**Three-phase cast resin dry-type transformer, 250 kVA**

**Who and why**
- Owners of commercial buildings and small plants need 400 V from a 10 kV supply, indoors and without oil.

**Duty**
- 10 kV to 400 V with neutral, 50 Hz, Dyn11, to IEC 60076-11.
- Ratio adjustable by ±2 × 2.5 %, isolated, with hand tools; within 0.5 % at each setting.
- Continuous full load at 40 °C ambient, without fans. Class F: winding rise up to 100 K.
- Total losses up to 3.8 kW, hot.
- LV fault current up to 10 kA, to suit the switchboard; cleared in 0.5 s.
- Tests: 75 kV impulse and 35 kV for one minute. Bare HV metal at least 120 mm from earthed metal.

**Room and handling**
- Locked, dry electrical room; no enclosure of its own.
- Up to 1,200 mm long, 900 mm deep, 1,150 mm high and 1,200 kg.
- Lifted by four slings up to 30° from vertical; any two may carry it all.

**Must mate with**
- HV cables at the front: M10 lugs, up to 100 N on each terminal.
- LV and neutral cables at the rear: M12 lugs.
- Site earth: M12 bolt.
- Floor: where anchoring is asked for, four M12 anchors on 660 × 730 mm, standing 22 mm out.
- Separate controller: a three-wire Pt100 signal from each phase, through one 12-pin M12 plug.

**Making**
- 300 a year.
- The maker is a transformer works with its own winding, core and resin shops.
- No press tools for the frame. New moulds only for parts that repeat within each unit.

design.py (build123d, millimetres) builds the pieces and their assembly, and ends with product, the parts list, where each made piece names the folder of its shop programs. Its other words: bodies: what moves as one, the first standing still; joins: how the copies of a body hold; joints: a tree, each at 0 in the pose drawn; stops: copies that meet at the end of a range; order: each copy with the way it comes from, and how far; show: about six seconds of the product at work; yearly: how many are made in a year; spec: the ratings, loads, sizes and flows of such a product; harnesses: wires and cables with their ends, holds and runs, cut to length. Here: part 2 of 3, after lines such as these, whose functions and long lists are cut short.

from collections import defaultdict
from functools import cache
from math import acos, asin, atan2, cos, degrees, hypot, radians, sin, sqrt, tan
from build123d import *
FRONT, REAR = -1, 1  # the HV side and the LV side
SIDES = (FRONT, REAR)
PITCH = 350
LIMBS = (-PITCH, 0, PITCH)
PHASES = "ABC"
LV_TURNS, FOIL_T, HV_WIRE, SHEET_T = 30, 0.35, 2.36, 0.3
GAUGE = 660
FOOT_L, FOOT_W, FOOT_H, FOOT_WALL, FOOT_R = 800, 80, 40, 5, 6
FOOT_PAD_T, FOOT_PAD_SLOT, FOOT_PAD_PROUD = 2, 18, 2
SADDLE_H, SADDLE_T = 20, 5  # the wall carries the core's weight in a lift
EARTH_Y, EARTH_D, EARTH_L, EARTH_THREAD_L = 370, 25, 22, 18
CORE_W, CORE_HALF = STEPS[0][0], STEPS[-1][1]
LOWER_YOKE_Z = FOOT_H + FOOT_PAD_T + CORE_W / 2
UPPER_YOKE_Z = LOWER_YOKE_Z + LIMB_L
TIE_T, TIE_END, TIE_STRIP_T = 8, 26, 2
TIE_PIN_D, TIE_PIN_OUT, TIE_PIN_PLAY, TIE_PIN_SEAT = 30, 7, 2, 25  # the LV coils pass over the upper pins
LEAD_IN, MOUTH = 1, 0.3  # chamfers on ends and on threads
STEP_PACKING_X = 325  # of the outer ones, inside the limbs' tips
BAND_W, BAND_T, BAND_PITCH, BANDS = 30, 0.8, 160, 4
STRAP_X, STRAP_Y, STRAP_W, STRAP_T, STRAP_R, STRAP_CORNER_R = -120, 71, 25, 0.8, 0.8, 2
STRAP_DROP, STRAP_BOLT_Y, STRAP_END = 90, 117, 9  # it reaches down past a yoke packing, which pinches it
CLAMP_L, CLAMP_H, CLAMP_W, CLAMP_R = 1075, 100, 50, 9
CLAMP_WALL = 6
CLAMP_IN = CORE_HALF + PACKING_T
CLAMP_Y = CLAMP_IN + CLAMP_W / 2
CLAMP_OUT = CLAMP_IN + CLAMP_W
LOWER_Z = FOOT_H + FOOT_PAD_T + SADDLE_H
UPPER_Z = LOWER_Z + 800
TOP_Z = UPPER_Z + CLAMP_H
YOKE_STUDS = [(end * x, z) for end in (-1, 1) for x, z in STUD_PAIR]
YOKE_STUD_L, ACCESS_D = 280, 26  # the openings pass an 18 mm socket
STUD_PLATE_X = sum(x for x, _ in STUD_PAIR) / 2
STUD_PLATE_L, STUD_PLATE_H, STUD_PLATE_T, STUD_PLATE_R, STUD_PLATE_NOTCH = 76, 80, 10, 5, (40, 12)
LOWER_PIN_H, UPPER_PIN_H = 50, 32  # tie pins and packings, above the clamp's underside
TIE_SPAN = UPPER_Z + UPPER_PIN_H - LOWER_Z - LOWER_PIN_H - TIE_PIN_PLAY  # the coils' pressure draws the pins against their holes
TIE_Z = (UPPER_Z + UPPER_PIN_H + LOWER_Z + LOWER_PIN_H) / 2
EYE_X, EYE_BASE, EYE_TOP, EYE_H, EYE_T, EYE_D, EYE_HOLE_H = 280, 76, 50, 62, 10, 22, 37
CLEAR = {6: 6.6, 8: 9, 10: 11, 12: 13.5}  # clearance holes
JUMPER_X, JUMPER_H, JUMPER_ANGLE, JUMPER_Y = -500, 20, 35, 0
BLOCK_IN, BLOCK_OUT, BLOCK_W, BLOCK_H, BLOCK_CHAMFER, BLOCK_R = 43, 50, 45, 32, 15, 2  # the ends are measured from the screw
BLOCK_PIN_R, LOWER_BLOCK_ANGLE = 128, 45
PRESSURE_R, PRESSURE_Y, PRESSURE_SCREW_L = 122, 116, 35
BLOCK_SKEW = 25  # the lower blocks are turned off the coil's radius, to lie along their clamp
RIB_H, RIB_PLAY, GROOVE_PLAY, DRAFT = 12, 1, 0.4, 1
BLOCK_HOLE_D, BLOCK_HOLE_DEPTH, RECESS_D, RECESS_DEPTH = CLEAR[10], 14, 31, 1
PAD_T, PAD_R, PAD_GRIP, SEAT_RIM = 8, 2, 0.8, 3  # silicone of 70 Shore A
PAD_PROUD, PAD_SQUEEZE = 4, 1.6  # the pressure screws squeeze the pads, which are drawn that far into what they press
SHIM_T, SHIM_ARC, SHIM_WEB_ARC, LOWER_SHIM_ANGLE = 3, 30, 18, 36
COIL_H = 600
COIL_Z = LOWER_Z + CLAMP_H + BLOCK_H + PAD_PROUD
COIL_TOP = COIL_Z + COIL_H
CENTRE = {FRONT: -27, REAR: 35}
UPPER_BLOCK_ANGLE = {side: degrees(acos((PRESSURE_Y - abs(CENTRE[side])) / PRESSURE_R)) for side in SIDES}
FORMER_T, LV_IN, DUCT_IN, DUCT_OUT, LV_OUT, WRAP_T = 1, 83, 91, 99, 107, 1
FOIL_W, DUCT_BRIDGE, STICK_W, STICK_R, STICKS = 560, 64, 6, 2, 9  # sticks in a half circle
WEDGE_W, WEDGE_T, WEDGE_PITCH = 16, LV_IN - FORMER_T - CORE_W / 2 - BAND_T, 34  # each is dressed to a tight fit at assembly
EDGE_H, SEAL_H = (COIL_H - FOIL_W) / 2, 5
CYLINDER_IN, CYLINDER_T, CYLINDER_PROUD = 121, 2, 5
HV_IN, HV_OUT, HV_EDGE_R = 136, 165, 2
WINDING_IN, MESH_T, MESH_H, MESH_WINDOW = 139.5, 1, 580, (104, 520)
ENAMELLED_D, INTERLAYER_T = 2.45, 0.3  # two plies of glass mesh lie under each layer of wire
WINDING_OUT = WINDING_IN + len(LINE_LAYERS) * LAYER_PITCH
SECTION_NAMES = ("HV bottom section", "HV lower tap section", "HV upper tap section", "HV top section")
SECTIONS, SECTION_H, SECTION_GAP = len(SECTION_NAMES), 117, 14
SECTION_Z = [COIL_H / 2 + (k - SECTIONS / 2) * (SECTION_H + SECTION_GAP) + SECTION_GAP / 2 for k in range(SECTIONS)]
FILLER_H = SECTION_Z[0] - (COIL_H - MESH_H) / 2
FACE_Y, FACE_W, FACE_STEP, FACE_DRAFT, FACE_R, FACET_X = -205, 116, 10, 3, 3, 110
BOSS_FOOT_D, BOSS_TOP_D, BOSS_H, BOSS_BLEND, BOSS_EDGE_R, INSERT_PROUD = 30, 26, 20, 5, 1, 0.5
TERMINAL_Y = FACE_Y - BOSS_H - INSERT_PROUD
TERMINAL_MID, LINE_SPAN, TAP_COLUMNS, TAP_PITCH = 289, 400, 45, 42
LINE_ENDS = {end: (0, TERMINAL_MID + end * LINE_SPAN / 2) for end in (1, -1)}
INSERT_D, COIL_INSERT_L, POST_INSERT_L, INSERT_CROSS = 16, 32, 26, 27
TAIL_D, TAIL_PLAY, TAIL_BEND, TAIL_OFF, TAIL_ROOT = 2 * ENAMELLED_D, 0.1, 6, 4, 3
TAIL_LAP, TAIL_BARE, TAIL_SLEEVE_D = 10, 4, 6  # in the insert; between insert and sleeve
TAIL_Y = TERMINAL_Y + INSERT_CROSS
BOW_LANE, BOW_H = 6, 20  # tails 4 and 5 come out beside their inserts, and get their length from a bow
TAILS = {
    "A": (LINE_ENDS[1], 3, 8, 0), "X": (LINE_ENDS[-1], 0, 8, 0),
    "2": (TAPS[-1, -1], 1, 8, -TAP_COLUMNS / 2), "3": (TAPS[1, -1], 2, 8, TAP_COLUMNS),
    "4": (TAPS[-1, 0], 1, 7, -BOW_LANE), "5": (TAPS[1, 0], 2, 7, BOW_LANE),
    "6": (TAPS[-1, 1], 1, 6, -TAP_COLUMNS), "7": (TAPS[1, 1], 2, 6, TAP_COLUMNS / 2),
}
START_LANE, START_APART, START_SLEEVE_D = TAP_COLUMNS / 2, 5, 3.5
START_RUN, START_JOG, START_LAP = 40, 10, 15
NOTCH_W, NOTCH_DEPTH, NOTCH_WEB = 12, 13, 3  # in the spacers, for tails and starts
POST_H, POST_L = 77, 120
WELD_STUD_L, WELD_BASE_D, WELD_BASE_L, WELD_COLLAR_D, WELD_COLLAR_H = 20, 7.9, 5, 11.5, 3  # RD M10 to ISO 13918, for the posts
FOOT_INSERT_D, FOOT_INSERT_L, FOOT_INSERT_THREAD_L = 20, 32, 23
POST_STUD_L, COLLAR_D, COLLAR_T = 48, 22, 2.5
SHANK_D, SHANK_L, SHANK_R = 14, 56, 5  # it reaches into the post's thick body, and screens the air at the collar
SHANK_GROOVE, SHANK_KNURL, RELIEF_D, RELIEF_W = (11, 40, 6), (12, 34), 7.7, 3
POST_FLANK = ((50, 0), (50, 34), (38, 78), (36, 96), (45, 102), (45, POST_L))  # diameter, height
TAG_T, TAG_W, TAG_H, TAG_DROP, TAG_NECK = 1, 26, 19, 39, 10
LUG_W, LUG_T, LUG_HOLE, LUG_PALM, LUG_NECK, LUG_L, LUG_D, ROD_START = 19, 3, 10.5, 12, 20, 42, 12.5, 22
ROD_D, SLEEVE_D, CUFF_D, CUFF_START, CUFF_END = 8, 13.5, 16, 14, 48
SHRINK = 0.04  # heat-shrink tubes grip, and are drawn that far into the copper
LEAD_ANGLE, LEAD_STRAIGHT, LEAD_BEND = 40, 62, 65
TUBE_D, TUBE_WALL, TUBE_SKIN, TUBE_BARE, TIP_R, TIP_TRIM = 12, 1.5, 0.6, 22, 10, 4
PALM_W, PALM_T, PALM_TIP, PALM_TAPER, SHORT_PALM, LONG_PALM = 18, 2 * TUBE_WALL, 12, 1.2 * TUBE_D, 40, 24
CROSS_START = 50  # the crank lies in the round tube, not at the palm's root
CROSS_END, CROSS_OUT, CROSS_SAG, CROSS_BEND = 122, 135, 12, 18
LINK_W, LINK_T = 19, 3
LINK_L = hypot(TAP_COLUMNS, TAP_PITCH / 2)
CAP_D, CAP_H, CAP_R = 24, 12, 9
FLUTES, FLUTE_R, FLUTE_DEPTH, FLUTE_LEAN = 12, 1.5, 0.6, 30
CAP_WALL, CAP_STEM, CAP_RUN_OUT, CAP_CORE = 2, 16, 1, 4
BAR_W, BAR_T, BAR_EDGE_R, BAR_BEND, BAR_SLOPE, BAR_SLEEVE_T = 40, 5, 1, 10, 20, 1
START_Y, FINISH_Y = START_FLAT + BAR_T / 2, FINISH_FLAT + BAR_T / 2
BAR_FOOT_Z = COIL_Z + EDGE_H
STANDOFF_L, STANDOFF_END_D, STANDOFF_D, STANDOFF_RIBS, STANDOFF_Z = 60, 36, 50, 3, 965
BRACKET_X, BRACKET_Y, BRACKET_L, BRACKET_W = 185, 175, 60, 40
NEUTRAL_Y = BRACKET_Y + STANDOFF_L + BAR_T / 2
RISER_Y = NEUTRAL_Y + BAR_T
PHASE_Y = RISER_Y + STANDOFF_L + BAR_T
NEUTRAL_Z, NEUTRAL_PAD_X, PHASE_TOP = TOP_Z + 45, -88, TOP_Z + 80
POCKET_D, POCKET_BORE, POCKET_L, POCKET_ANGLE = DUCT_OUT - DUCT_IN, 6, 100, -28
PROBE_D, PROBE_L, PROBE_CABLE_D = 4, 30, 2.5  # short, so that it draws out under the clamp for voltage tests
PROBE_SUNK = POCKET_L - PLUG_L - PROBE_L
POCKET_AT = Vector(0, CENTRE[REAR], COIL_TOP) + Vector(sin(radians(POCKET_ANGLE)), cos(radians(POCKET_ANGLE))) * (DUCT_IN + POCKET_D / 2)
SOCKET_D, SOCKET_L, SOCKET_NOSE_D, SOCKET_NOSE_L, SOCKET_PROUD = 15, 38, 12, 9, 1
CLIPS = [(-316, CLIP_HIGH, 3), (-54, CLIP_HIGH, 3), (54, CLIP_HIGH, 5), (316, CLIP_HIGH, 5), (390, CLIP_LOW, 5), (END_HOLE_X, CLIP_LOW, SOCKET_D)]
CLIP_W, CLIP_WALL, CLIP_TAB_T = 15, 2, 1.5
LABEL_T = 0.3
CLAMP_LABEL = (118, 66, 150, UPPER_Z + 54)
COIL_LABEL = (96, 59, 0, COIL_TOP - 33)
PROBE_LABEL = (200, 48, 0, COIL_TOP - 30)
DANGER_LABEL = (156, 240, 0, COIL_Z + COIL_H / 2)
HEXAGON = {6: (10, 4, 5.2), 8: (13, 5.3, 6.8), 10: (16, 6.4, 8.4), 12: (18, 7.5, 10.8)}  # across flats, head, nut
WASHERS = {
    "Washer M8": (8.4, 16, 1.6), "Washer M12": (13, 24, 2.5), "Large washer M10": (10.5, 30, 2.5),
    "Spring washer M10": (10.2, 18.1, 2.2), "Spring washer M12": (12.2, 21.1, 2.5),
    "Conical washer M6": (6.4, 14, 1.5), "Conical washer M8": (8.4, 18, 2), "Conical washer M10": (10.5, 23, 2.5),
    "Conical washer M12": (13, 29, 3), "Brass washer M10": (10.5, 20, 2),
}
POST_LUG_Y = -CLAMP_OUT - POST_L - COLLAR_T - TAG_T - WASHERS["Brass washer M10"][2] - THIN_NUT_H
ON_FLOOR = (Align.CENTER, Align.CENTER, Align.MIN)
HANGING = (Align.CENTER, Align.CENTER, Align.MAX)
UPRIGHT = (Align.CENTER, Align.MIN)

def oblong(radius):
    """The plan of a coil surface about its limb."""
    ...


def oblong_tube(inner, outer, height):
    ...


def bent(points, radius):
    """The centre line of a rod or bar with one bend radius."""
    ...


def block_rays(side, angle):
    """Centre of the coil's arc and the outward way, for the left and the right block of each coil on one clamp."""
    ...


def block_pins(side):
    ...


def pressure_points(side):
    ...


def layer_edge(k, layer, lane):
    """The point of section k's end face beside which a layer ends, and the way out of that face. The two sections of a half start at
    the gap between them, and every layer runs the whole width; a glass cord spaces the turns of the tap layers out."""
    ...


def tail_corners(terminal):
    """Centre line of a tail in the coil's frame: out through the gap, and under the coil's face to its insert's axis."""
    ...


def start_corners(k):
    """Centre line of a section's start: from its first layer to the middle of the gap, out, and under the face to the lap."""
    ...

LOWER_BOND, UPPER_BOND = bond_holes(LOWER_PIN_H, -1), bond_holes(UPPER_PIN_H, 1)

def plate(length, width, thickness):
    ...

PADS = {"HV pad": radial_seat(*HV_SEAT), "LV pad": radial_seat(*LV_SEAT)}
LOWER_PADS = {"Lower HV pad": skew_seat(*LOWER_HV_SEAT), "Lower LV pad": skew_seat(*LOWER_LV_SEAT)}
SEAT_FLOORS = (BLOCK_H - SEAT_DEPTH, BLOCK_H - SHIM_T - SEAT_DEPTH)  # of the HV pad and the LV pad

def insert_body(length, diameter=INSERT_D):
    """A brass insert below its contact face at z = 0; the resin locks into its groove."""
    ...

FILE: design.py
def make_post_terminal():
    """The supply's stud M10, in one piece with its collar and a knurled shank that is cast into the post below z = 0."""
    groove_d, groove_at, groove_w = SHANK_GROOVE
    with BuildPart() as terminal:
        with BuildSketch(Plane.XZ):
            Rectangle(SHANK_D / 2, SHANK_L, align=(Align.MIN, Align.MAX))
            Rectangle(COLLAR_D / 2, COLLAR_T, align=Align.MIN)
            Rectangle(10 / 2, COLLAR_T + POST_STUD_L, align=Align.MIN)
            for diameter, z, width in ((groove_d, -groove_at - groove_w, groove_w), (RELIEF_D, COLLAR_T, RELIEF_W)):
                with Locations((diameter / 2, z)):
                    Rectangle(COLLAR_D, width, align=Align.MIN, mode=Mode.SUBTRACT)
        revolve(axis=Axis.Z)
        fillet(terminal.edges().sort_by(Axis.Z)[0], SHANK_R)
        chamfer(terminal.edges().sort_by(Axis.Z)[-1], LEAD_IN)
    return terminal.part


def insulator(flank, radius, foot, head):
    """An epoxy post along z, from its flank's diameters and heights, with room for the pieces at its foot and its head."""
    with BuildPart() as post:
        with BuildSketch(Plane.XZ) as section:
            Polygon((0, 0), *[(d / 2, z) for d, z in flank], (0, flank[-1][1]), align=None)
            fillet(section.vertices().filter_by(lambda v: v.X > 1), radius)
        revolve(axis=Axis.Z)
        add(foot, rotation=(180, 0, 0), mode=Mode.SUBTRACT)
        with Locations((0, 0, flank[-1][1])):
            add(head, mode=Mode.SUBTRACT)
    return post.part


def make_hv_post():
    return insulator(POST_FLANK, 4, insert_body(FOOT_INSERT_L, FOOT_INSERT_D), make_post_terminal())


def make_lv_standoff():
    pitch = STANDOFF_L / (STANDOFF_RIBS + 0.5)
    rib = ((STANDOFF_END_D, -0.4), (STANDOFF_D, -0.2), (STANDOFF_D, 0.2), (STANDOFF_END_D, 0.4))
    ribs = [(d, (k + 0.75 + part) * pitch) for k in range(STANDOFF_RIBS) for d, part in rib]
    brass = insert_body(POST_INSERT_L)
    return insulator([(STANDOFF_END_D, 0), *ribs, (STANDOFF_END_D, STANDOFF_L)], 2, brass, brass)


# ---------------------------------------------------------------- HV coil

def trimmed(corners, start, end):
    """The corners of a centre line that is shortened by so much at its two ends."""
    first, last = (corners[at] + (corners[on] - corners[at]).normalized() * short for at, on, short in ((0, 1, start), (-1, -2, end)))
    return [first, *corners[1:-1], last]


def swept(corners, radius, d, bore=0):
    """A round wire, rod or tube along a centre line with one bend radius."""
    path = bent(corners, radius)
    with BuildPart() as run:
        with BuildSketch(Plane(corners[0], z_dir=corners[1] - corners[0])):
            Circle(d / 2)
            if bore:
                Circle(bore / 2, mode=Mode.SUBTRACT)
        sweep(path=path)
    return run.part


def tail(terminal):
    _, k, layer, lane = TAILS[terminal]
    edge, way = layer_edge(k, layer, lane)
    twist = swept(trimmed(tail_corners(terminal), -TAIL_ROOT, INSERT_D / 2 - TAIL_LAP), TAIL_BEND, TAIL_D)
    with BuildPart() as wire:
        with BuildSketch(Plane(edge, x_dir=(CENTRE[FRONT] - edge.Y, lane, 0), z_dir=way)):
            SlotOverall(2 * HV_WIRE, HV_WIRE)
        extrude(amount=TAIL_OFF)
        add(twist)
    return wire.part


def make_tail_sleeve(terminal, bore=TAIL_D + TAIL_PLAY):
    """Unvarnished glass braid, which bears the heat of brazing and soaks up the resin."""
    return swept(trimmed(tail_corners(terminal), TAIL_ROOT, INSERT_D / 2 + TAIL_BARE), TAIL_BEND, TAIL_SLEEVE_D, bore)


def make_start_sleeve(bore=ENAMELLED_D + TAIL_PLAY / 2):
    return swept(trimmed(start_corners(0)[1:4], TAIL_BEND + 1, 1), TAIL_BEND, START_SLEEVE_D, bore)


def make_lap_sleeve(bore=TAIL_D + TAIL_PLAY):
    """Pushed over the brazed lap of two starts, once it is filed smooth."""
    return swept([Vector(), Vector(0, 0, -START_LAP - TAIL_BARE)], TAIL_BEND, TAIL_SLEEVE_D, bore)


def tail_way(terminal):
    """The way in which a tail enters its insert."""
    *_, before, end = tail_corners(terminal)
    return (end - before).normalized()


def terminal_places(y):
    """The two line ends, then the six taps, in the coil's own frame; each cross hole lies along its tail."""
    return [Plane((x, y, z), x_dir=tail_way(terminal), z_dir=(0, -1, 0)).location for terminal, ((x, z), *_) in TAILS.items()]


HALVES = [Pos(), Pos(0, 0, COIL_H) * Rot(0, 180, 0)]  # the upper half takes the lower one's spacer and start sleeves, turned over
SECTION_PLACES = [Pos(0, 0, z) for z in SECTION_Z]
MESH_PLACE = Pos(0, 0, (COIL_H - MESH_H) / 2)
SPACER_PLACES = [half * Pos(0, 0, SECTION_Z[0] + SECTION_H) for half in HALVES]
START_SLEEVE_PLACES = [half * Pos(-x, 0, 0) for half in HALVES for x in (0, START_APART)]
LAP_SLEEVE_PLACES = [half * Pos(START_LANE, TAIL_Y, start_corners(0)[-2].Z - 1) for half in HALVES]
MIDDLE_SPACER_PLACE = Pos(0, 0, (COIL_H - SECTION_GAP) / 2)
FILLER_PLACES = [MESH_PLACE, Pos(0, 0, SECTION_Z[-1] + SECTION_H)]


def section_ends(k):
    """The wire that stands out of a section, in the coil's frame."""
    return [swept(start_corners(k), TAIL_BEND, ENAMELLED_D), *(tail(terminal) for terminal, (_, section, *_) in TAILS.items() if section == k)]


def make_hv_section(k):
    """The k-th section from below: one unbroken enamelled wire, from its start through eight layers to its tails.
    Glass mesh between the layers insulates them and draws the resin in."""
    layers, ends = oblong_tube(WINDING_IN, WINDING_OUT, SECTION_H), section_ends(k)
    with BuildPart() as section:
        add(layers)
        with Locations((0, 0, -SECTION_Z[k])):
            add(ends)
    return section.part


def spacer(notches):
    """A ring of glass mat that is a cheek to the sections beside it; the wire is led out through notches, as (x, width)."""
    whole = oblong_tube(WINDING_IN, WINDING_OUT, SECTION_GAP)
    with BuildPart() as part:
        add(whole)
        with BuildSketch():
            for x, width in notches:
                with Locations((x, CENTRE[FRONT] - sqrt(WINDING_OUT**2 - x**2))):
                    Rectangle(width, 2 * NOTCH_DEPTH)
        extrude(amount=SECTION_GAP, mode=Mode.SUBTRACT)
    return part.part


def make_middle_spacer():
    return spacer([(0, 2 * BOW_LANE + NOTCH_W)])


def make_section_spacer():
    """The two starts meet in a notch at its bore, and come out through a groove in one face."""
    notched = spacer([(TAILS[terminal][-1], NOTCH_W) for terminal in "X26"])
    with BuildPart() as part:
        add(notched)
        with Locations((START_LANE, CENTRE[FRONT] - sqrt(WINDING_IN**2 - START_LANE**2), SECTION_GAP)):
            Box(NOTCH_W, NOTCH_DEPTH, SECTION_GAP, align=HANGING, mode=Mode.SUBTRACT)
            Box(NOTCH_W, 2 * (HV_OUT - HV_IN), SECTION_GAP - NOTCH_WEB, align=HANGING, mode=Mode.SUBTRACT)
    return part.part


def make_end_filler():
    """Glass mat that keeps the resin of the coil's thick ends from cracking."""
    return oblong_tube(WINDING_IN, WINDING_OUT, FILLER_H)


def make_inner_mesh():
    """Dry glass mesh, laid round the inner mould to the wall's full thickness. The sections are wound on it,
    and stay on the mould until the resin has soaked it through and is cured."""
    return oblong_tube(HV_IN, WINDING_IN, MESH_H)


def make_outer_mesh():
    """Glass mesh in the outer wall, cut open where the winding's ends come out."""
    tube = oblong_tube(WINDING_OUT, WINDING_OUT + MESH_T, MESH_H)
    with BuildPart() as mesh:
        add(tube)
        with BuildSketch(Plane.XZ), Locations((0, MESH_H / 2)):
            Rectangle(*MESH_WINDOW)
        extrude(amount=-FACE_Y, mode=Mode.SUBTRACT)
    return mesh.part


def terminal_boss():
    """A cone that blends into the casting's face at z = 0."""
    skirt = BOSS_FOOT_D / 2 + BOSS_BLEND
    root, rim = Vector(BOSS_FOOT_D / 2, 0), Vector(BOSS_TOP_D / 2, BOSS_H)
    with BuildPart() as boss:
        with BuildSketch(Plane.XZ) as section:
            Polygon((0, -BOSS_BLEND), (skirt, -BOSS_BLEND), (skirt, 0), root, rim, (0, BOSS_H), align=None)
            for corner, radius in ((root, BOSS_BLEND), (rim, BOSS_EDGE_R)):
                fillet(section.vertices().sort_by_distance(corner)[0], radius)
        revolve(axis=Axis.Z)
    return boss.part


def make_hv_casting():
    """Epoxy cast under vacuum round the winding; the flat front carries the terminal bosses."""
    outside, bore, boss = oblong(HV_OUT), oblong(HV_IN), terminal_boss()
    flank = [(FACE_W / 2, FACE_Y), (FACE_W / 2 + FACE_DRAFT, FACE_Y + FACE_STEP), (FACET_X, CENTRE[FRONT] - sqrt(HV_OUT**2 - FACET_X**2))]
    cast_in = [
        (oblong_tube(WINDING_IN, WINDING_OUT, SECTION_H), SECTION_PLACES),
        (make_section_spacer(), SPACER_PLACES), (make_middle_spacer(), [MIDDLE_SPACER_PLACE]), (make_end_filler(), FILLER_PLACES),
        (make_inner_mesh(), [MESH_PLACE]), (make_outer_mesh(), [MESH_PLACE]),
        (insert_body(COIL_INSERT_L), terminal_places(TERMINAL_Y)),
        (make_start_sleeve(bore=0), START_SLEEVE_PLACES), (make_lap_sleeve(bore=0), LAP_SLEEVE_PLACES),
        ([make_tail_sleeve(terminal, bore=0) for terminal in TAILS], [Pos()]), *((section_ends(k), [Pos()]) for k in range(SECTIONS)),
    ]
    with BuildPart() as casting:
        with BuildSketch() as plan:
            add(outside)
            Polygon(*flank, *[(-x, y) for x, y in reversed(flank)], align=None)
            fillet(plan.vertices().sort_by(Axis.Y)[:4], FACE_R)
            add(bore, mode=Mode.SUBTRACT)
        extrude(amount=COIL_H)
        fillet(casting.edges().filter_by(Plane.XY), HV_EDGE_R)
        with Locations(terminal_places(FACE_Y)):
            add(boss)
        for shape, spots in cast_in:
            with Locations(spots):
                add(shape, mode=Mode.SUBTRACT)
    return casting.part


# ---------------------------------------------------------------- HV rods, links and caps

# A lead's route runs from bolt to bolt in the axes of the product, from the origin at its upper end.
LEAD_DROP = UPPER_Z + POST_H - COIL_Z - LINE_ENDS[1][1]
LEAD_BACK = TERMINAL_Y - PALM_T - POST_LUG_Y
LEAD_SIDE, LEAD_FALL = LEAD_STRAIGHT * sin(radians(LEAD_ANGLE)), LEAD_STRAIGHT * cos(radians(LEAD_ANGLE))
LEAD_ROUTE = [Vector(), Vector(LEAD_SIDE, 0, -LEAD_FALL), Vector(LEAD_DROP * tan(radians(LEAD_ANGLE)), LEAD_BACK, -LEAD_DROP) / 2,
              Vector(LEAD_SIDE, LEAD_BACK, LEAD_FALL - LEAD_DROP), Vector(0, LEAD_BACK, -LEAD_DROP)]
LEAD_ENDS = [Plane(LEAD_ROUTE[end], x_dir=LEAD_ROUTE[on] - LEAD_ROUTE[end], z_dir=(0, -1, 0)) for end, on in ((0, 1), (-1, -2))]

# A delta rod's route runs along x from its upper bolt, with z away from the coils; the long one is cranked over the other two.
SHORT_SPAN, LONG_SPAN = hypot(PITCH, LINE_SPAN), hypot(2 * PITCH, LINE_SPAN)
SHORT_ROUTE = [Vector(x, 0, TUBE_D / 2) for x in (0, SHORT_SPAN)]
LONG_ROUTE = [Vector(x, -out * CROSS_SAG, TUBE_D / 2 + out * CROSS_OUT) for x, out in (
    (0, 0), (CROSS_START, 0), (CROSS_END, 1), (LONG_SPAN - CROSS_END, 1), (LONG_SPAN - CROSS_START, 0), (LONG_SPAN, 0))]


def route_corners(route, short):
    """The corners of a route that ends so far short of its two bolts."""
    return trimmed(route, short, short)


def round_run(route, radius, short, d, bore=0):
    return swept(route_corners(route, short), radius, d, bore)


def make_incoming_lead():
    return round_run(LEAD_ROUTE, LEAD_BEND, ROD_START, ROD_D)


def lug_neck(at_palm=0, at_barrel=0):
    """Where a lug's palm rises into its barrel, grown by so much all round."""
    with BuildPart() as neck:
        with BuildSketch(Plane.YZ.offset(LUG_PALM)), Locations((0, LUG_T / 2)):
            RectangleRounded(LUG_W + 2 * at_palm, LUG_T + 2 * at_palm, 1 + at_palm)
        with BuildSketch(Plane.YZ.offset(LUG_NECK)), Locations((0, LUG_D / 2)):
            RectangleRounded(LUG_D - 1 + 2 * at_barrel, LUG_D - 1 + 2 * at_barrel, LUG_D / 2 - 1 + at_barrel)
        loft()
    return neck.part


@cache
def make_lead_sleeve():
    """Thick-walled heat-shrink tube, which swells over each lug and ends at its palm."""
    outside, inside = lug_neck(TUBE_SKIN, (CUFF_D - LUG_D) / 2), lug_neck()
    run = round_run(LEAD_ROUTE, LEAD_BEND, CUFF_END, SLEEVE_D, ROD_D - 2 * SHRINK)
    with BuildPart() as cuff:
        with Locations((0, 0, -LUG_D / 2)):
            add(outside)
            add(inside, mode=Mode.SUBTRACT)
        split(bisect_by=Plane.YZ.offset(CUFF_START))
        with BuildSketch():
            Polygon((LUG_NECK, LUG_D / 2), (LUG_L, LUG_D / 2), (LUG_L, ROD_D / 2 - SHRINK), (CUFF_END, ROD_D / 2 - SHRINK),
                    (CUFF_END, SLEEVE_D / 2), (LUG_L, CUFF_D / 2), (LUG_NECK, CUFF_D / 2), align=None)
        revolve(axis=Axis.X)
    with BuildPart() as sleeve:
        add(run)
        with Locations(LEAD_ENDS):
            add(cuff.part)
    return sleeve.part


def pressed_tube(route, palm, skin, start=None):
    """The room of a tube whose ends are pressed flat to z = 0, grown by skin; the flats begin so far from the bolts."""
    radius, thickness = TUBE_D / 2 + skin, max(PALM_T + 2 * skin, 0.3)
    flat, nearly_round = (PALM_W + 2 * skin, thickness, max(skin, 0.1)), (2 * radius + 0.04, 2 * radius + 0.04, radius - 0.02)
    run = round_run(route, CROSS_BEND, palm + PALM_TAPER, 2 * radius)
    with BuildPart() as end:
        for part in (0, 0.5, 1):
            with BuildSketch(Plane.YZ.offset(palm + part * PALM_TAPER)), Locations((0, (PALM_T + part * (TUBE_D - PALM_T)) / 2)):
                RectangleRounded(*(a + part * (b - a) for a, b in zip(flat, nearly_round)))
        loft()
        if start is not None:
            with BuildSketch(Plane.YZ.offset(start)), Locations((0, PALM_T / 2)):
                RectangleRounded(*flat)
            extrude(amount=palm - start)
    with BuildPart() as room:
        add(run)
        with Locations(Pos(), Pos(route[-1].X, 0, 0) * Rot(0, 0, 180)):
            add(end.part)
    return room.part


def delta_rod(route, palm):
    """Copper tube with a pressed, rounded palm for a bolt M10 at each end."""
    outside, bore = pressed_tube(route, palm, 0, -PALM_TIP - TIP_TRIM), pressed_tube(route, palm, -TUBE_WALL)
    with BuildSketch() as waste:
        with Locations((PALM_W / 2 - PALM_TIP, 0)):
            Rectangle(PALM_W, 2 * PALM_W, align=(Align.MAX, Align.CENTER))
        with Locations((TIP_R - PALM_TIP, 0)):
            Circle(TIP_R, mode=Mode.SUBTRACT)
        Circle(LUG_HOLE / 2)
    with BuildPart() as rod:
        add(outside)
        add(bore, mode=Mode.SUBTRACT)
        with BuildSketch(), Locations(Pos(), Pos(route[-1].X, 0, 0) * Rot(0, 0, 180)):
            add(waste.sketch)
        extrude(amount=PALM_T, mode=Mode.SUBTRACT)
    return rod.part


def delta_sleeve(route, palm):
    """Heat-shrink tube, which flares out over both palms."""
    outside, inside = pressed_tube(route, palm, TUBE_SKIN, TUBE_BARE), pressed_tube(route, palm, -SHRINK, 0)
    with BuildPart() as sleeve:
        add(outside)
        add(inside, mode=Mode.SUBTRACT)
    return sleeve.part


def make_short_delta_rod():
    return delta_rod(SHORT_ROUTE, SHORT_PALM)


def make_long_delta_rod():
    return delta_rod(LONG_ROUTE, LONG_PALM)


def make_short_delta_sleeve():
    return delta_sleeve(SHORT_ROUTE, SHORT_PALM)


def make_long_delta_sleeve():
    return delta_sleeve(LONG_ROUTE, LONG_PALM)


def make_cable_lug():
    """Compression lug M10 for 35 mm2 to DIN 46235; the palm lies on z = 0, the barrel along x."""
    neck = lug_neck()
    with BuildPart() as lug:
        with BuildSketch():
            Circle(LUG_W / 2)
            Rectangle(LUG_PALM, LUG_W, align=(Align.MIN, Align.CENTER))
            Circle(LUG_HOLE / 2, mode=Mode.SUBTRACT)
        extrude(amount=LUG_T)
        add(neck)
        with Locations(Plane.YZ.offset(LUG_L) * Pos(0, LUG_D / 2)):
            Cylinder(LUG_D / 2, LUG_L - LUG_NECK, align=HANGING)
            Hole(ROD_D / 2, LUG_L - ROD_START)  # the bore of 8.2 is crimped shut on the rod; the barrel stays round
    return lug.part


def make_tap_link():
    with BuildPart() as link:
        with BuildSketch():
            with Locations((LINK_L / 2, 0)):
                SlotCenterToCenter(LINK_L, LINK_W)
            with Locations((0, 0), (LINK_L, 0)):
                Circle(CLEAR[8] / 2, mode=Mode.SUBTRACT)
        extrude(amount=LINK_T)
    return link.part


def cap_dome():
    with BuildPart() as dome:
        Cone(CAP_D / 2, CAP_D / 2 - CAP_H * tan(radians(DRAFT)), CAP_H, align=ON_FLOOR)
        fillet(dome.edges().sort_by(Axis.Z)[-1], CAP_R)
    return dome.part


def cap_flutes():
    """The room of the finger flutes in the dome's shoulder."""
    shoulder = Pos(CAP_D / 2 - CAP_R, 0, CAP_H - CAP_R) * Rot(0, -FLUTE_LEAN, 0) * Pos(CAP_R + FLUTE_R - FLUTE_DEPTH, 0)
    with BuildPart() as flutes:
        with PolarLocations(0, FLUTES, start_angle=180 / FLUTES), Locations(shoulder):
            Cylinder(FLUTE_R, CAP_R)
    return flutes.part


def make_tap_cap():
    """A hollow dome whose M8 stem screws into an idle tap."""
    slope, stem, roof = tan(radians(DRAFT)), 8 / 2, CAP_H - CAP_WALL
    dome, flutes = cap_dome(), cap_flutes()
    with BuildPart() as cap:
        add(dome)
        offset(amount=-CAP_WALL, openings=cap.faces().sort_by(Axis.Z)[0])
        with BuildSketch(Plane.XZ):
            Polygon((0, -CAP_STEM), (stem - MOUTH, -CAP_STEM), (stem, MOUTH - CAP_STEM), (stem, CAP_RUN_OUT),
                    (stem + roof * slope, CAP_RUN_OUT + roof), (0, CAP_RUN_OUT + roof), align=None)
        revolve(axis=Axis.Z)
        with BuildSketch(Plane.XY.offset(-CAP_STEM)):
            Circle(CAP_CORE / 2)
        extrude(amount=CAP_STEM + roof, taper=DRAFT / 2, mode=Mode.SUBTRACT)
        fillet(cap.edges().filter_by(Plane.XY).filter_by_position(Axis.Z, roof - 1, roof + 0.5), CAP_WALL / 2)
        add(flutes, mode=Mode.SUBTRACT)
    return cap.part


def make_phase_tag():
    shoulder = TAG_H - TAG_DROP
    with BuildPart() as tag:
        with BuildSketch():
            Circle(LUG_W / 2)
            Polygon((-TAG_NECK, shoulder), (TAG_NECK, shoulder), (TAG_NECK / 2, shoulder / 2), (TAG_NECK / 2, 0), (-TAG_NECK / 2, 0), (-TAG_NECK / 2, shoulder / 2), align=None)
            with Locations((0, -TAG_DROP)):
                RectangleRounded(TAG_W, TAG_H, 2, align=UPRIGHT)
            Circle(LUG_HOLE / 2, mode=Mode.SUBTRACT)
        extrude(amount=TAG_T)
    return tag.part


# ---------------------------------------------------------------- labels

def make_clamp_label():
    return plate(*CLAMP_LABEL[:2], LABEL_T)


def make_coil_label():
    return plate(*COIL_LABEL[:2], LABEL_T)


def curved_label(width, height):
    """A label on the round back of a coil, about the centre of that arc."""
    with BuildPart() as label:
        with BuildSketch(Plane.XZ.rotated((0, 0, degrees(acos(width / 2 / HV_OUT))))), Locations((HV_OUT, 0)):
            Rectangle(LABEL_T, height, align=(Align.MIN, Align.CENTER))
        revolve(axis=Axis.Z, revolution_arc=180 - 2 * degrees(acos(width / 2 / HV_OUT)))
    return label.part


def make_probe_label():
    return curved_label(*PROBE_LABEL[:2])


def make_danger_label():
    return curved_label(*DANGER_LABEL[:2])


# ---------------------------------------------------------------- bought parts

def hexagon(flats, height):
    with BuildPart() as part:
        Cylinder(flats / sqrt(3) + 0.1, height, align=ON_FLOOR)
        chamfer(part.edges().filter_by(GeomType.CIRCLE), flats / 14)
        with BuildSketch():
            RegularPolygon(flats / 2, 6, major_radius=False)
        extrude(amount=height, mode=Mode.INTERSECT)
    return part.part


def make_bolt(size, length):
    head = hexagon(*HEXAGON[size][:2])
    with BuildPart() as bolt:
        Cylinder(size / 2, length, align=HANGING)
        chamfer(bolt.edges().sort_by(Axis.Z)[0], 0.6)
        add(head)
    return bolt.part


def make_nut(size, height=None):
    body = hexagon(HEXAGON[size][0], height or HEXAGON[size][2])
    with BuildPart() as nut:
        add(body)
        Hole(size / 2)
    return nut.part


def make_stud(size, length):
    with BuildPart() as stud:
        Cylinder(size / 2, length, align=HANGING)
        chamfer(stud.edges().sort_by(Axis.Z)[0], 0.6)
    return stud.part


def make_weld_stud():
    """As welded on z = 0, with the collar that the ceramic ferrule forms round its reduced base."""
    with BuildPart() as stud:
        Cylinder(WELD_COLLAR_D / 2, WELD_COLLAR_H, align=ON_FLOOR)
        Cylinder(WELD_BASE_D / 2, WELD_BASE_L, align=ON_FLOOR)
        with Locations((0, 0, WELD_BASE_L)):
            Cylinder(10 / 2, WELD_STUD_L - WELD_BASE_L, align=ON_FLOOR)
        chamfer(stud.edges().sort_by(Axis.Z)[-1], 0.6)
    return stud.part


def make_washer(name):
    bore, outside, thickness = WASHERS[name]
    with BuildPart() as washer:
        Cylinder(outside / 2, thickness, align=ON_FLOOR)
        Hole(bore / 2)
    return washer.part


def make_probe():
    with BuildPart() as probe:
        Cylinder(PROBE_D / 2, PROBE_L, align=HANGING)
        chamfer(probe.edges().sort_by(Axis.Z)[0], MOUTH)
    return probe.part


def clip_eye(bore):
    """The middle of a clip's loop, from its screw's seat."""
    return Vector(0, (CLIP_W + bore) / 2 + CLIP_WALL, bore / 2 + CLIP_WALL)


def make_clip(bore):
    """A steel P-clip with a silicone cushion, as its screw closes it."""
    eye = clip_eye(bore)
    with BuildPart() as clip:
        with BuildSketch():
            Circle(CLIP_W / 2)
            Rectangle(CLIP_W, eye.Y, align=UPRIGHT)
            Circle(CLEAR[6] / 2, mode=Mode.SUBTRACT)
        extrude(amount=CLIP_TAB_T)
        with BuildSketch(Plane.YZ), Locations((eye.Y, eye.Z)):
            Circle(bore / 2 + CLIP_WALL)
            Circle(bore / 2, mode=Mode.SUBTRACT)
        extrude(amount=CLIP_W / 2, both=True)
    return clip.part


def make_probe_socket():
    """Its body is moulded over the joints and the cables' jackets, which leave it at z = 0."""
    with BuildPart() as socket:
        Cylinder(SOCKET_D / 2, SOCKET_L, align=ON_FLOOR)
        chamfer(socket.edges().sort_by(Axis.Z)[0], 3)
        Cylinder(SOCKET_NOSE_D / 2, SOCKET_L + SOCKET_NOSE_L, align=ON_FLOOR)  # M12 x 1 for the controller's plug
        with Locations((0, 0, SOCKET_L + SOCKET_NOSE_L)):
            Hole(4.5, 8)
    return socket.part


# ---------------------------------------------------------------- places, joins and order of assembly

UP, DOWN, TO_FRONT, TO_REAR, TO_LEFT = Vector(0, 0, 1), Vector(0, 0, -1), Vector(0, -1, 0), Vector(0, 1, 0), Vector(-1, 0, 0)
places, joins, order = defaultdict(list), [], []


def facing(point, way, x_dir=(1, 0, 0)):
    """The place of a piece whose z points that way."""
    return Plane(point, x_dir=x_dir, z_dir=way).location


def place(piece, spots):
    """Places copies of a piece and gives their names."""
    spots = [spots] if isinstance(spots, Location) else spots
    places[piece] += spots
    return [f"{piece}-{len(places[piece]) - k}" for k in reversed(range(len(spots)))]


def fit(steps, piece, spots, way=None, travel=60, **how):
    """Places copies of a piece, and puts them on at the next step from that way."""
    names = place(piece, spots)
    steps.append({"put": list(names), **({"from": list(way), "travel": travel} if way else {}), **how})
    return names


def join(kind, these, those):
    """Joins copies pair by pair, or each to the one other."""
    joins.extend([a, b, kind] for a, b in zip(these, those * len(these)))


def group(name):
    """The steps of a sub-assembly that is built aside."""
    order.append({"group": name, "steps": []})
    return order[-1]["steps"]


def fasten(steps, seats, way, *pieces, travel=40, x_dir=(1, 0, 0)):
    """Stacks washers on each seat and puts the last piece, a nut or a bolt, on them; gives each piece's names."""
    names, height = [], 0
    for piece in pieces:
        names.append(fit(steps, piece, [facing(Vector(seat) + way * height, way, x_dir) for seat in seats], way, travel))
        height += WASHERS[piece][2] if piece in WASHERS else HEXAGON[10][2]
    return names


def clamp_group(name, side, z):
    steps = group(name)
    return steps, fit(steps, name, Pos(0, side * CLAMP_Y, z))


def pack(steps, clamp, side, z):
    inward = Vector(0, -side, 0)
    join("glue", fit(steps, "Yoke packing", [facing((end * PITCH / 2, side * CLAMP_IN, z), inward) for end in (-1, 1)], inward), clamp)

def yoke_studs(z):
    for side in SIDES:
        for end in (-1, 1):
            middle = (end * STUD_PLATE_X, side * (CLAMP_IN + CLAMP_WALL + STUD_PLATE_T / 2), z + CLAMP_H / 2)
            spot = facing(middle, (0, -end, 0), (end, 0, 0)) * Pos(0, 0, -STUD_PLATE_T / 2)
            fit(order, "Stud plate", spot, path=[[0, side * 5, 0], [end * 140, 0, 0]])
    fit(order, "Yoke stud", [facing((x, -YOKE_STUD_L / 2, z + h), TO_FRONT) for x, h in YOKE_STUDS], TO_FRONT, 320)
    for side in SIDES:
        seats = [(x, side * (CLAMP_IN + CLAMP_WALL + STUD_PLATE_T), z + h) for x, h in YOKE_STUDS]
        fasten(order, seats, Vector(0, side, 0), "Washer M12", "Spring washer M12", "Nut M12", travel=60)


def block_places(radius, angles, z, way):
    """Places of the twelve blocks that stand on the level z with their ribs that way, each along its coil's radius."""
    return [facing(centre + out * radius + UP * z, way, out) for side in SIDES for centre, out in block_rays(side, angles[side])]


def set_lower_blocks():
    """Left and right are as seen from outside each clamp; the left blocks take the same pads turned over."""
    spots = block_places(BLOCK_PIN_R, dict.fromkeys(SIDES, LOWER_BLOCK_ANGLE), LOWER_Z + CLAMP_H, UP)
    left, right = ([spot * Rot(0, 0, hand * BLOCK_SKEW) for spot in spots[k::2]] for k, hand in enumerate((-1, 1)))
    blocks = fit(order, "Left lower block", left, UP) + fit(order, "Right lower block", right, UP)
    for pad, floor in zip(LOWER_PADS, SEAT_FLOORS):
        seats = [spot * Pos(0, 0, floor + PAD_T) * Rot(180, 0, 0) for spot in left] + [spot * Pos(0, 0, floor) for spot in right]
        join("press", fit(order, pad, seats, UP), blocks)


def build_base_and_core():
    for side, name in zip(SIDES, ("Lower HV clamp", "Lower LV clamp")):
        steps, clamp = clamp_group(name, side, LOWER_Z)
        join("weld", fit(steps, "Saddle", [Pos(end * GAUGE / 2, side * CLAMP_Y, LOWER_Z - SADDLE_H) for end in (-1, 1)], DOWN), clamp)  # MIG fillets
        pins = [Pos(p + UP * (LOWER_Z + CLAMP_H - CLAMP_WALL)) for p in block_pins(side)]
        join("weld", fit(steps, "Block pin", pins, UP), clamp)  # TIG fillet of 2 round the root
        pack(steps, clamp, side, LOWER_Z + LOWER_PIN_H)
    for side in SIDES:
        out = Vector(0, side, 0)
        for phase, x in zip(PHASES, LIMBS):
            steps = group(f"tie {phase}{side:+}")
            middle = facing((x, side * (CLAMP_IN - TIE_T), TIE_Z), out)
            tie = fit(steps, "Earthing tie plate" if (side, x) == (REAR, 0) else "Tie plate", middle)
            join("weld", fit(steps, "Tie pin", [middle * Pos(0, end * TIE_SPAN / 2) for end in (-1, 1)], out), tie)  # TIG from the back, ground flush
            join("glue", fit(steps, "Tie insulation", middle * Pos(0, 0, -TIE_STRIP_T), -out), tie)

    feet = fit(order, "Foot", [Pos(end * GAUGE / 2, 0, 0) for end in (-1, 1)])
    earth = Vector(-(GAUGE + FOOT_W) / 2, EARTH_Y, FOOT_H / 2)
    join("weld", fit(order, "Earth boss", facing(earth, TO_LEFT, TO_REAR), TO_LEFT), feet)  # MIG fillet all round
    pads = fit(order, "Foot pad", [Pos(end * GAUGE / 2, 0, FOOT_H) for end in (-1, 1)], UP)
    cradles = [Pos(end * GAUGE / 2, 0, FOOT_H + FOOT_PAD_T) * Rot(0, 0, turn) for turn in (0, 180) for end in (-1, 1)]
    join("glue", fit(order, "Yoke cradle", cradles, UP), pads)
    fit(order, "Lower yoke", Pos(0, 0, LOWER_YOKE_Z), UP)
    left, right = fit(order, "Outer limb", [Pos(-PITCH, 0, LOWER_YOKE_Z) * Rot(0, 0, 180), Pos(PITCH, 0, LOWER_YOKE_Z)], UP, 160)
    centre, = fit(order, "Centre limb", Pos(0, 0, LOWER_YOKE_Z), UP, 160)
    order.extend({"put": [f"@tie {phase}{side:+}"], "from": [0, side, 0], "travel": 60} for side in SIDES for phase in PHASES)
    order.append({"put": ["@Lower HV clamp"], "from": list(TO_FRONT), "travel": 320})
    order.append({"put": ["@Lower LV clamp"], "from": list(TO_REAR), "travel": 340})
    yoke_studs(LOWER_Z)
    corners = [(end * GAUGE / 2, side * CLAMP_Y) for side in SIDES for end in (-1, 1)]
    for side in SIDES:
        seats = [Pos(x, y, LOWER_Z - SADDLE_H + SADDLE_T) for x, y in corners if y * side > 0]
        fit(order, "Nut M12", seats, (0, side, 0))
    fasten(order, [(x, y, FOOT_H - FOOT_WALL) for x, y in corners], DOWN, "Washer M12", "Spring washer M12", "Bolt M12x30", travel=70)
    fasten(order, [earth + TO_LEFT * EARTH_L], TO_LEFT, "Washer M12", "Spring washer M12", "Bolt M12x20", x_dir=TO_REAR)
    # The tie plates lie loose until the clamps have found their pins. The limbs are banded after that, with the upper clamps
    # laid on the upper pins as a gauge and taken off again
    for x, limb in zip(LIMBS, (left, centre, right)):
        bands = [Pos(x, 0, COIL_Z + COIL_H / 2 + (k - (BANDS - 1) / 2) * BAND_PITCH) for k in range(BANDS)]
        join("glue", fit(order, "Limb band", bands, in_place="wound"), [limb])
    set_lower_blocks()


def cast_insulator(name, piece, spot, length, foot="Post insert", head="Post insert"):
    steps = group(name)
    inserts = place(foot, spot * Rot(180, 0, 0)) + place(head, spot * Pos(0, 0, length))
    steps.append({"put": inserts})
    body, = fit(steps, piece, spot, in_place="poured")
    joins.extend([body, brass, "overmould"] for brass in inserts)


def build_hv_coil(phase, x):
    """All is wound on the inner mould, which carries it until it is cured. The first and third sections are wound, the mould is
    reversed on the machine, and the other two follow, so that the turns of each half add."""
    coil, steps = Pos(x, 0, COIL_Z), group(f"HV coil {phase}")
    glass = fit(steps, "Inner mesh", coil * MESH_PLACE)
    for piece, spots in (("End filler", FILLER_PLACES), ("Section spacer", SPACER_PLACES), ("Middle spacer", [MIDDLE_SPACER_PLACE])):
        glass += fit(steps, piece, [coil * spot for spot in spots], in_place="wound")
    sections = {k: fit(steps, SECTION_NAMES[k], coil * SECTION_PLACES[k], in_place="wound")[0] for k in (0, 2, 1, 3)}
    glass += fit(steps, "Start sleeve", [coil * spot for spot in START_SLEEVE_PLACES], in_place="threaded")
    for terminal in TAILS:
        glass += fit(steps, f"Tail sleeve {terminal}", coil, in_place="threaded")
    # Starts and tails are bent away from the coil, stripped at their tips and brazed there behind a chill clamp, and then laid back.
    join("solder", [sections[0], sections[2]], [sections[1], sections[3]])
    glass += fit(steps, "Lap sleeve", [coil * spot for spot in LAP_SLEEVE_PLACES], in_place="threaded")
    inserts = []
    for (terminal, (_, k, _, _)), spot in zip(TAILS.items(), terminal_places(TERMINAL_Y)):
        path = [list(tail_way(terminal) * (TAIL_LAP + 1)), list(TO_FRONT * 60)]
        inserts += fit(steps, "Tap insert" if terminal.isdigit() else "Line insert", coil * spot, path=path)
        join("solder", inserts[-1:], [sections[k]])
    glass += fit(steps, "Outer mesh", coil * MESH_PLACE, in_place="wound")
    casting, = fit(steps, "HV casting", coil, in_place="poured")  # the inserts are bolted to the outer mould's face plate
    joins.extend([casting, name, "overmould"] for name in (*glass, *sections.values(), *inserts))
    order.append({"put": [f"@HV coil {phase}"], "from": list(UP), "travel": 800})
    cylinder, = fit(order, "Insulating cylinder", coil * Pos(0, 0, -CYLINDER_PROUD), UP, 800)
    blocks = [f"{hand} lower block-{PHASES.index(phase) + first}" for hand in ("Left", "Right") for first in (1, 1 + len(PHASES))]
    join("glue", blocks, [cylinder])  # it is bedded in silicone sealant in the lower grooves, and is free in the upper ones


STANDOFF_SCREW = ("Large washer M10", "Spring washer M10", "Bolt M10x25")


def build_lv_coil(phase, x):
    coil = Pos(x, 0, COIL_Z)
    cast_insulator(f"stand-off {phase}", "LV stand-off", facing((x, RISER_Y + BAR_T / 2, STANDOFF_Z), TO_REAR), STANDOFF_L)
    steps, mouth = group(f"pocket {phase}"), Pos(x, 0, 0) * Pos(POCKET_AT)
    pocket = fit(steps, "Probe pocket", mouth)
    join("glue", fit(steps, "Pocket plug", mouth * Pos(0, 0, -POCKET_L), DOWN, 20), pocket)
    steps = group(f"LV coil {phase}")
    start, finish = Pos(x, START_Y, BAR_FOOT_Z), Pos(x, FINISH_Y, BAR_FOOT_Z)
    riser = fit(steps, "Neutral riser", start)
    winding = fit(steps, "LV winding", coil * Pos(0, 0, EDGE_H), in_place="wound")
    bar = fit(steps, "Phase bar", finish, TO_REAR)
    join("weld", riser + bar, winding)  # TIG, along the whole width of the foil
    former = fit(steps, "LV former", coil, DOWN, 620)
    felts = fit(steps, "LV edge packing", [coil * Pos(0, 0, z) for z in (SEAL_H, COIL_H - EDGE_H)], in_place="wound")
    join("glue", former + felts, winding)
    sticks = [coil * Pos(0, CENTRE[side]) * Rot(0, 0, side * k * 180 / (STICKS - 1)) * Pos((DUCT_IN + DUCT_OUT) / 2, 0, EDGE_H)
              for side in SIDES for k in range(STICKS) if (side, k) != (REAR, STICKS // 2)]
    join("glue", fit(steps, "Duct stick", sticks, DOWN, 620), winding)
    join("glue", fit(steps, "LV wrap", coil, in_place="wound"), winding)
    ends = [coil * Pos(0, 0, SEAL_H) * Rot(0, 180, 0), coil * Pos(0, 0, COIL_H - SEAL_H)]  # the coil is turned over between the two pours
    seals = fit(steps, "LV end seal", ends, in_place="poured")
    join("glue", seals, felts)
    for seal, angles, z, way in zip(seals, (dict.fromkeys(SIDES, LOWER_SHIM_ANGLE), UPPER_BLOCK_ANGLE), (COIL_Z, COIL_TOP), (DOWN, UP)):
        shims = [spot for spot in block_places(0, angles, z, way) if round(spot.position.X) == x]
        join("glue", fit(steps, "LV shim", shims, way, 20), [seal])
    steps.append({"put": [f"@pocket {phase}"], "from": list(UP), "travel": POCKET_L + 20})
    join("glue", pocket, winding)
    join("press", fit(steps, "Riser sleeve", start, in_place="threaded"), riser)  # both sleeves are shrunk on by heat
    join("press", fit(steps, f"Phase bar sleeve {phase}", finish, in_place="threaded"), bar)
    steps.append({"put": [f"@stand-off {phase}"], "from": [1, 0, 0], "travel": 60})
    fasten(steps, [(x, RISER_Y - BAR_T / 2, STANDOFF_Z)], TO_FRONT, *STANDOFF_SCREW)
    fasten(steps, [(x, PHASE_Y + BAR_T / 2, STANDOFF_Z)], TO_REAR, *STANDOFF_SCREW)
    # It hangs in two flat webbing slings, led down the air duct and up outside; they draw out once it stands on the blocks.
    order.append({"put": [f"@LV coil {phase}"], "from": list(UP), "travel": 800})
    wedges = [coil * spot for spot in GridLocations(2 * (LV_IN - FORMER_T) - WEDGE_T, WEDGE_PITCH, 2, 2)]
    join("glue", fit(order, "Core wedge", wedges, UP, 800), former)


# From its place outward: each upper clamp leaves its tie pins, and the rear one passes between the earth strap and the LV bars
UPPER_CLAMP_PATHS = {FRONT: [[0, -TIE_PIN_OUT - 1, 0], [0, 0, 240]], REAR: [[0, 28, 0], [0, 15, 30], [0, 0, 210]]}


def build_top():
    block_top = COIL_TOP + PAD_PROUD + BLOCK_H
    for k, block in enumerate(block_places(PRESSURE_R, UPPER_BLOCK_ANGLE, block_top, DOWN), 1):
        steps = group(f"upper block {k}")
        seat = fit(steps, "Support block", block)
        for pad, floor in zip(PADS, SEAT_FLOORS):
            join("press", fit(steps, pad, block * Pos(0, 0, floor), DOWN, 20), seat)
        order.append({"put": [f"@upper block {k}"], "from": list(UP), "travel": 60})
    yoke = fit(order, "Upper yoke", Pos(0, 0, UPPER_YOKE_Z), UP, 240)
    # The earth strap is laid between the loose sheets as they are laced; the yoke studs then pinch it there, against a pull of about 400 N.
    fit(order, "Core earth strap", Pos(STRAP_X, STRAP_BOLT_Y, TOP_Z), UP, STRAP_DROP + 20)

    fasten(order, [p + UP * (block_top - RECESS_DEPTH) for side in SIDES for p in pressure_points(side)], UP, "Large washer M10")
    under_head = block_top - RECESS_DEPTH + WASHERS["Large washer M10"][2] + HEXAGON[10][1]

    for phase, x in zip(PHASES, LIMBS):
        cast_insulator(f"post {phase}", "HV post", facing((x, -CLAMP_OUT, UPPER_Z + POST_H), TO_FRONT), POST_L, "Foot insert", "Post terminal")
    for side, name in zip(SIDES, ("Upper HV clamp", "Upper LV clamp")):
        steps, clamp = clamp_group(name, side, UPPER_Z)
        lugs = [facing((end * EYE_X, side * CLAMP_Y + EYE_T / 2, TOP_Z), TO_FRONT) for end in (-1, 1)]
        join("weld", fit(steps, "Lifting lug", lugs, UP), clamp)  # MIG fillets all round
        if side == FRONT:
            studs = [facing((x, -CLAMP_OUT, UPPER_Z + POST_H), TO_FRONT) for x in LIMBS]
            join("weld", fit(steps, "Post weld stud", studs, TO_FRONT), clamp)  # drawn arc
        else:
            join("weld", fit(steps, "Neutral bracket", [Pos(end * BRACKET_X, BRACKET_Y, TOP_Z) for end in (-1, 1)], UP), clamp)
        pack(steps, clamp, side, UPPER_Z + UPPER_PIN_H)
        inward = Vector(0, -side, 0)
        over_limbs = [facing((x, side * CLAMP_IN, UPPER_YOKE_Z), inward, (side, 0, 0)) for x in (-STEP_PACKING_X, 0, STEP_PACKING_X)]
        join("glue", fit(steps, "Step packing", over_limbs, inward), clamp)
        # The pressure screws hang head down in the clamp. Once the yoke studs are tight they are run down onto the blocks' washers
        # and locked by jamming their nuts against the clamp; they are set again after the first heat run.
        fasten(steps, [p + UP * UPPER_Z for p in pressure_points(side)], DOWN, "Spring washer M10", "Nut M10")
        fit(steps, "Pressure screw", [facing(p + UP * under_head, DOWN) for p in pressure_points(side)], DOWN)
        order.append({"put": [f"@{name}"], "path": UPPER_CLAMP_PATHS[side]})
    yoke_studs(UPPER_Z)
    fasten(order, [(STRAP_X, STRAP_BOLT_Y, TOP_Z + STRAP_T)], UP, "Conical washer M6", "Bolt M6x10")
    join("glue", fit(order, "Yoke cover", Pos(0, 0, UPPER_YOKE_Z + CORE_W / 2), UP), yoke)  # on beads of silicone sealant
    # The posts are screwed home on their feet by a strap wrench, at 20 N m with thread locker.
    # The supply's lug lies between two nuts, so its torque is held at the inner one.
    order.extend({"put": [f"@post {phase}"], "from": list(TO_FRONT), "travel": 80} for phase in PHASES)


# The lugs of the earth lead: z stands on the bare seat, and x is the way the lead leaves
EARTH_LUGS = {
    "clamp": Plane((JUMPER_X, CLAMP_IN, LOWER_Z + JUMPER_H), x_dir=Vector(1, 0, 0).rotate(Axis.Y, JUMPER_ANGLE), z_dir=TO_FRONT),
    "foot": Plane((-(GAUGE + FOOT_W) / 2, JUMPER_Y, FOOT_H / 2), x_dir=TO_REAR, z_dir=TO_LEFT),
}
earth_ends = {}


def bond_frame():
    """The earthing tie plate's bolts go in at 20 N m once the coils' pressure has drawn its pins home."""
    seats = [(x, CLAMP_IN + CLAMP_WALL, z + h) for z, (holes, _) in ((LOWER_Z, LOWER_BOND), (UPPER_Z, UPPER_BOND)) for x, h, _ in holes]
    fasten(order, seats, TO_REAR, "Conical washer M8", "Washer M8", "Bolt M8x16", travel=60)
    for (end, seat), host in zip(EARTH_LUGS.items(), ("Lower LV clamp-1", "Foot-1")):
        lug, = fit(order, "Earth lug", seat.location, seat.z_dir, 40)
        fasten(order, [seat.origin + seat.z_dir * LUG_T], seat.z_dir, "Conical washer M10", "Bolt M10x16", x_dir=seat.x_dir)
        earth_ends[end] = {"on": host, "drawn": lug, "by": "ring M10", "at": list(seat.from_local_coords((LUG_L, 0, LUG_D / 2))), "out": list(seat.x_dir)}


CLIP_SEATS = [Plane((x, CLAMP_OUT, UPPER_Z + z), x_dir=TO_LEFT, z_dir=TO_REAR) for x, z, _ in CLIPS]
CLIP_EYES = [seat.from_local_coords(clip_eye(bore)) for seat, (*_, bore) in zip(CLIP_SEATS, CLIPS)]
SOCKET_AT = CLIP_EYES[-1] + TO_LEFT * (SOCKET_L - SOCKET_PROUD - CLIP_W / 2)
clips = []


def fit_probes():
    """Probes, cables and socket come as one set. It goes on from outside when all else is tight, and passes through no hole."""
    spots = [Pos(x, 0, -PROBE_SUNK) * Pos(POCKET_AT) for x in LIMBS]
    probes = fit(order, "Temperature probe", spots, path=[list(UP * POCKET_L), list(TO_REAR * 240)])
    join("rests", probes, [f"Pocket plug-{k}" for k in (1, 2, 3)])
    socket = fit(order, "Probe socket", facing(SOCKET_AT, -TO_LEFT, UP), TO_REAR)
    for seat, (*_, bore) in zip(CLIP_SEATS, CLIPS):
        clips.extend(fit(order, f"Cable clip {bore}", seat.location, -TO_LEFT if bore == SOCKET_D else TO_REAR, 40))
    join("clamp", clips[-1:], socket)
    fasten(order, [seat.origin + TO_REAR * CLIP_TAB_T for seat in CLIP_SEATS], TO_REAR, "Conical washer M6", "Bolt M6x10")


def build_star_point():
    for end in (-1, 1):
        cast_insulator(f"neutral stand-off {end:+}", "LV stand-off", facing((end * BRACKET_X, BRACKET_Y, NEUTRAL_Z), TO_REAR), STANDOFF_L)
    steps = group("neutral")
    spot = Pos(0, NEUTRAL_Y, NEUTRAL_Z)
    bar = fit(steps, "Neutral bar", spot)
    for piece in ("Neutral sleeve short", "Neutral sleeve medium", "Neutral sleeve long"):
        join("press", fit(steps, piece, spot, along=bar[0]), bar)  # shrunk on by heat
    steps.extend({"put": [f"@neutral stand-off {end:+}"], "from": list(TO_FRONT), "travel": 40} for end in (-1, 1))
    fasten(steps, [(end * BRACKET_X, NEUTRAL_Y + BAR_T / 2, NEUTRAL_Z) for end in (-1, 1)], TO_REAR, *STANDOFF_SCREW)
    order.append({"put": ["@neutral"], "from": list(UP), "travel": 80})
    fasten(order, [(end * BRACKET_X, BRACKET_Y - BAR_T, NEUTRAL_Z) for end in (-1, 1)], TO_FRONT, *STANDOFF_SCREW)
    fasten(order, [(x, NEUTRAL_Y - BAR_T / 2, NEUTRAL_Z) for x in LIMBS], TO_FRONT, "Conical washer M12", "Bolt M12x30")
    fasten(order, [(x, RISER_Y + BAR_T / 2, NEUTRAL_Z) for x in LIMBS], TO_REAR, "Washer M12", "Nut M12", travel=25)


def connect_coils(phase, piece, top, bottom):
    """A sleeved delta rod from one coil's top terminal to another's bottom one."""
    steps = group(f"delta {phase}")
    spot = facing(top, TO_FRONT, bottom - top)
    conductor = fit(steps, piece, spot)
    join("press", fit(steps, f"Delta sleeve {phase}", spot, in_place="threaded"), conductor)  # shrunk on by heat
    order.append({"put": [f"@delta {phase}"], "from": list(TO_FRONT), "travel": 120})
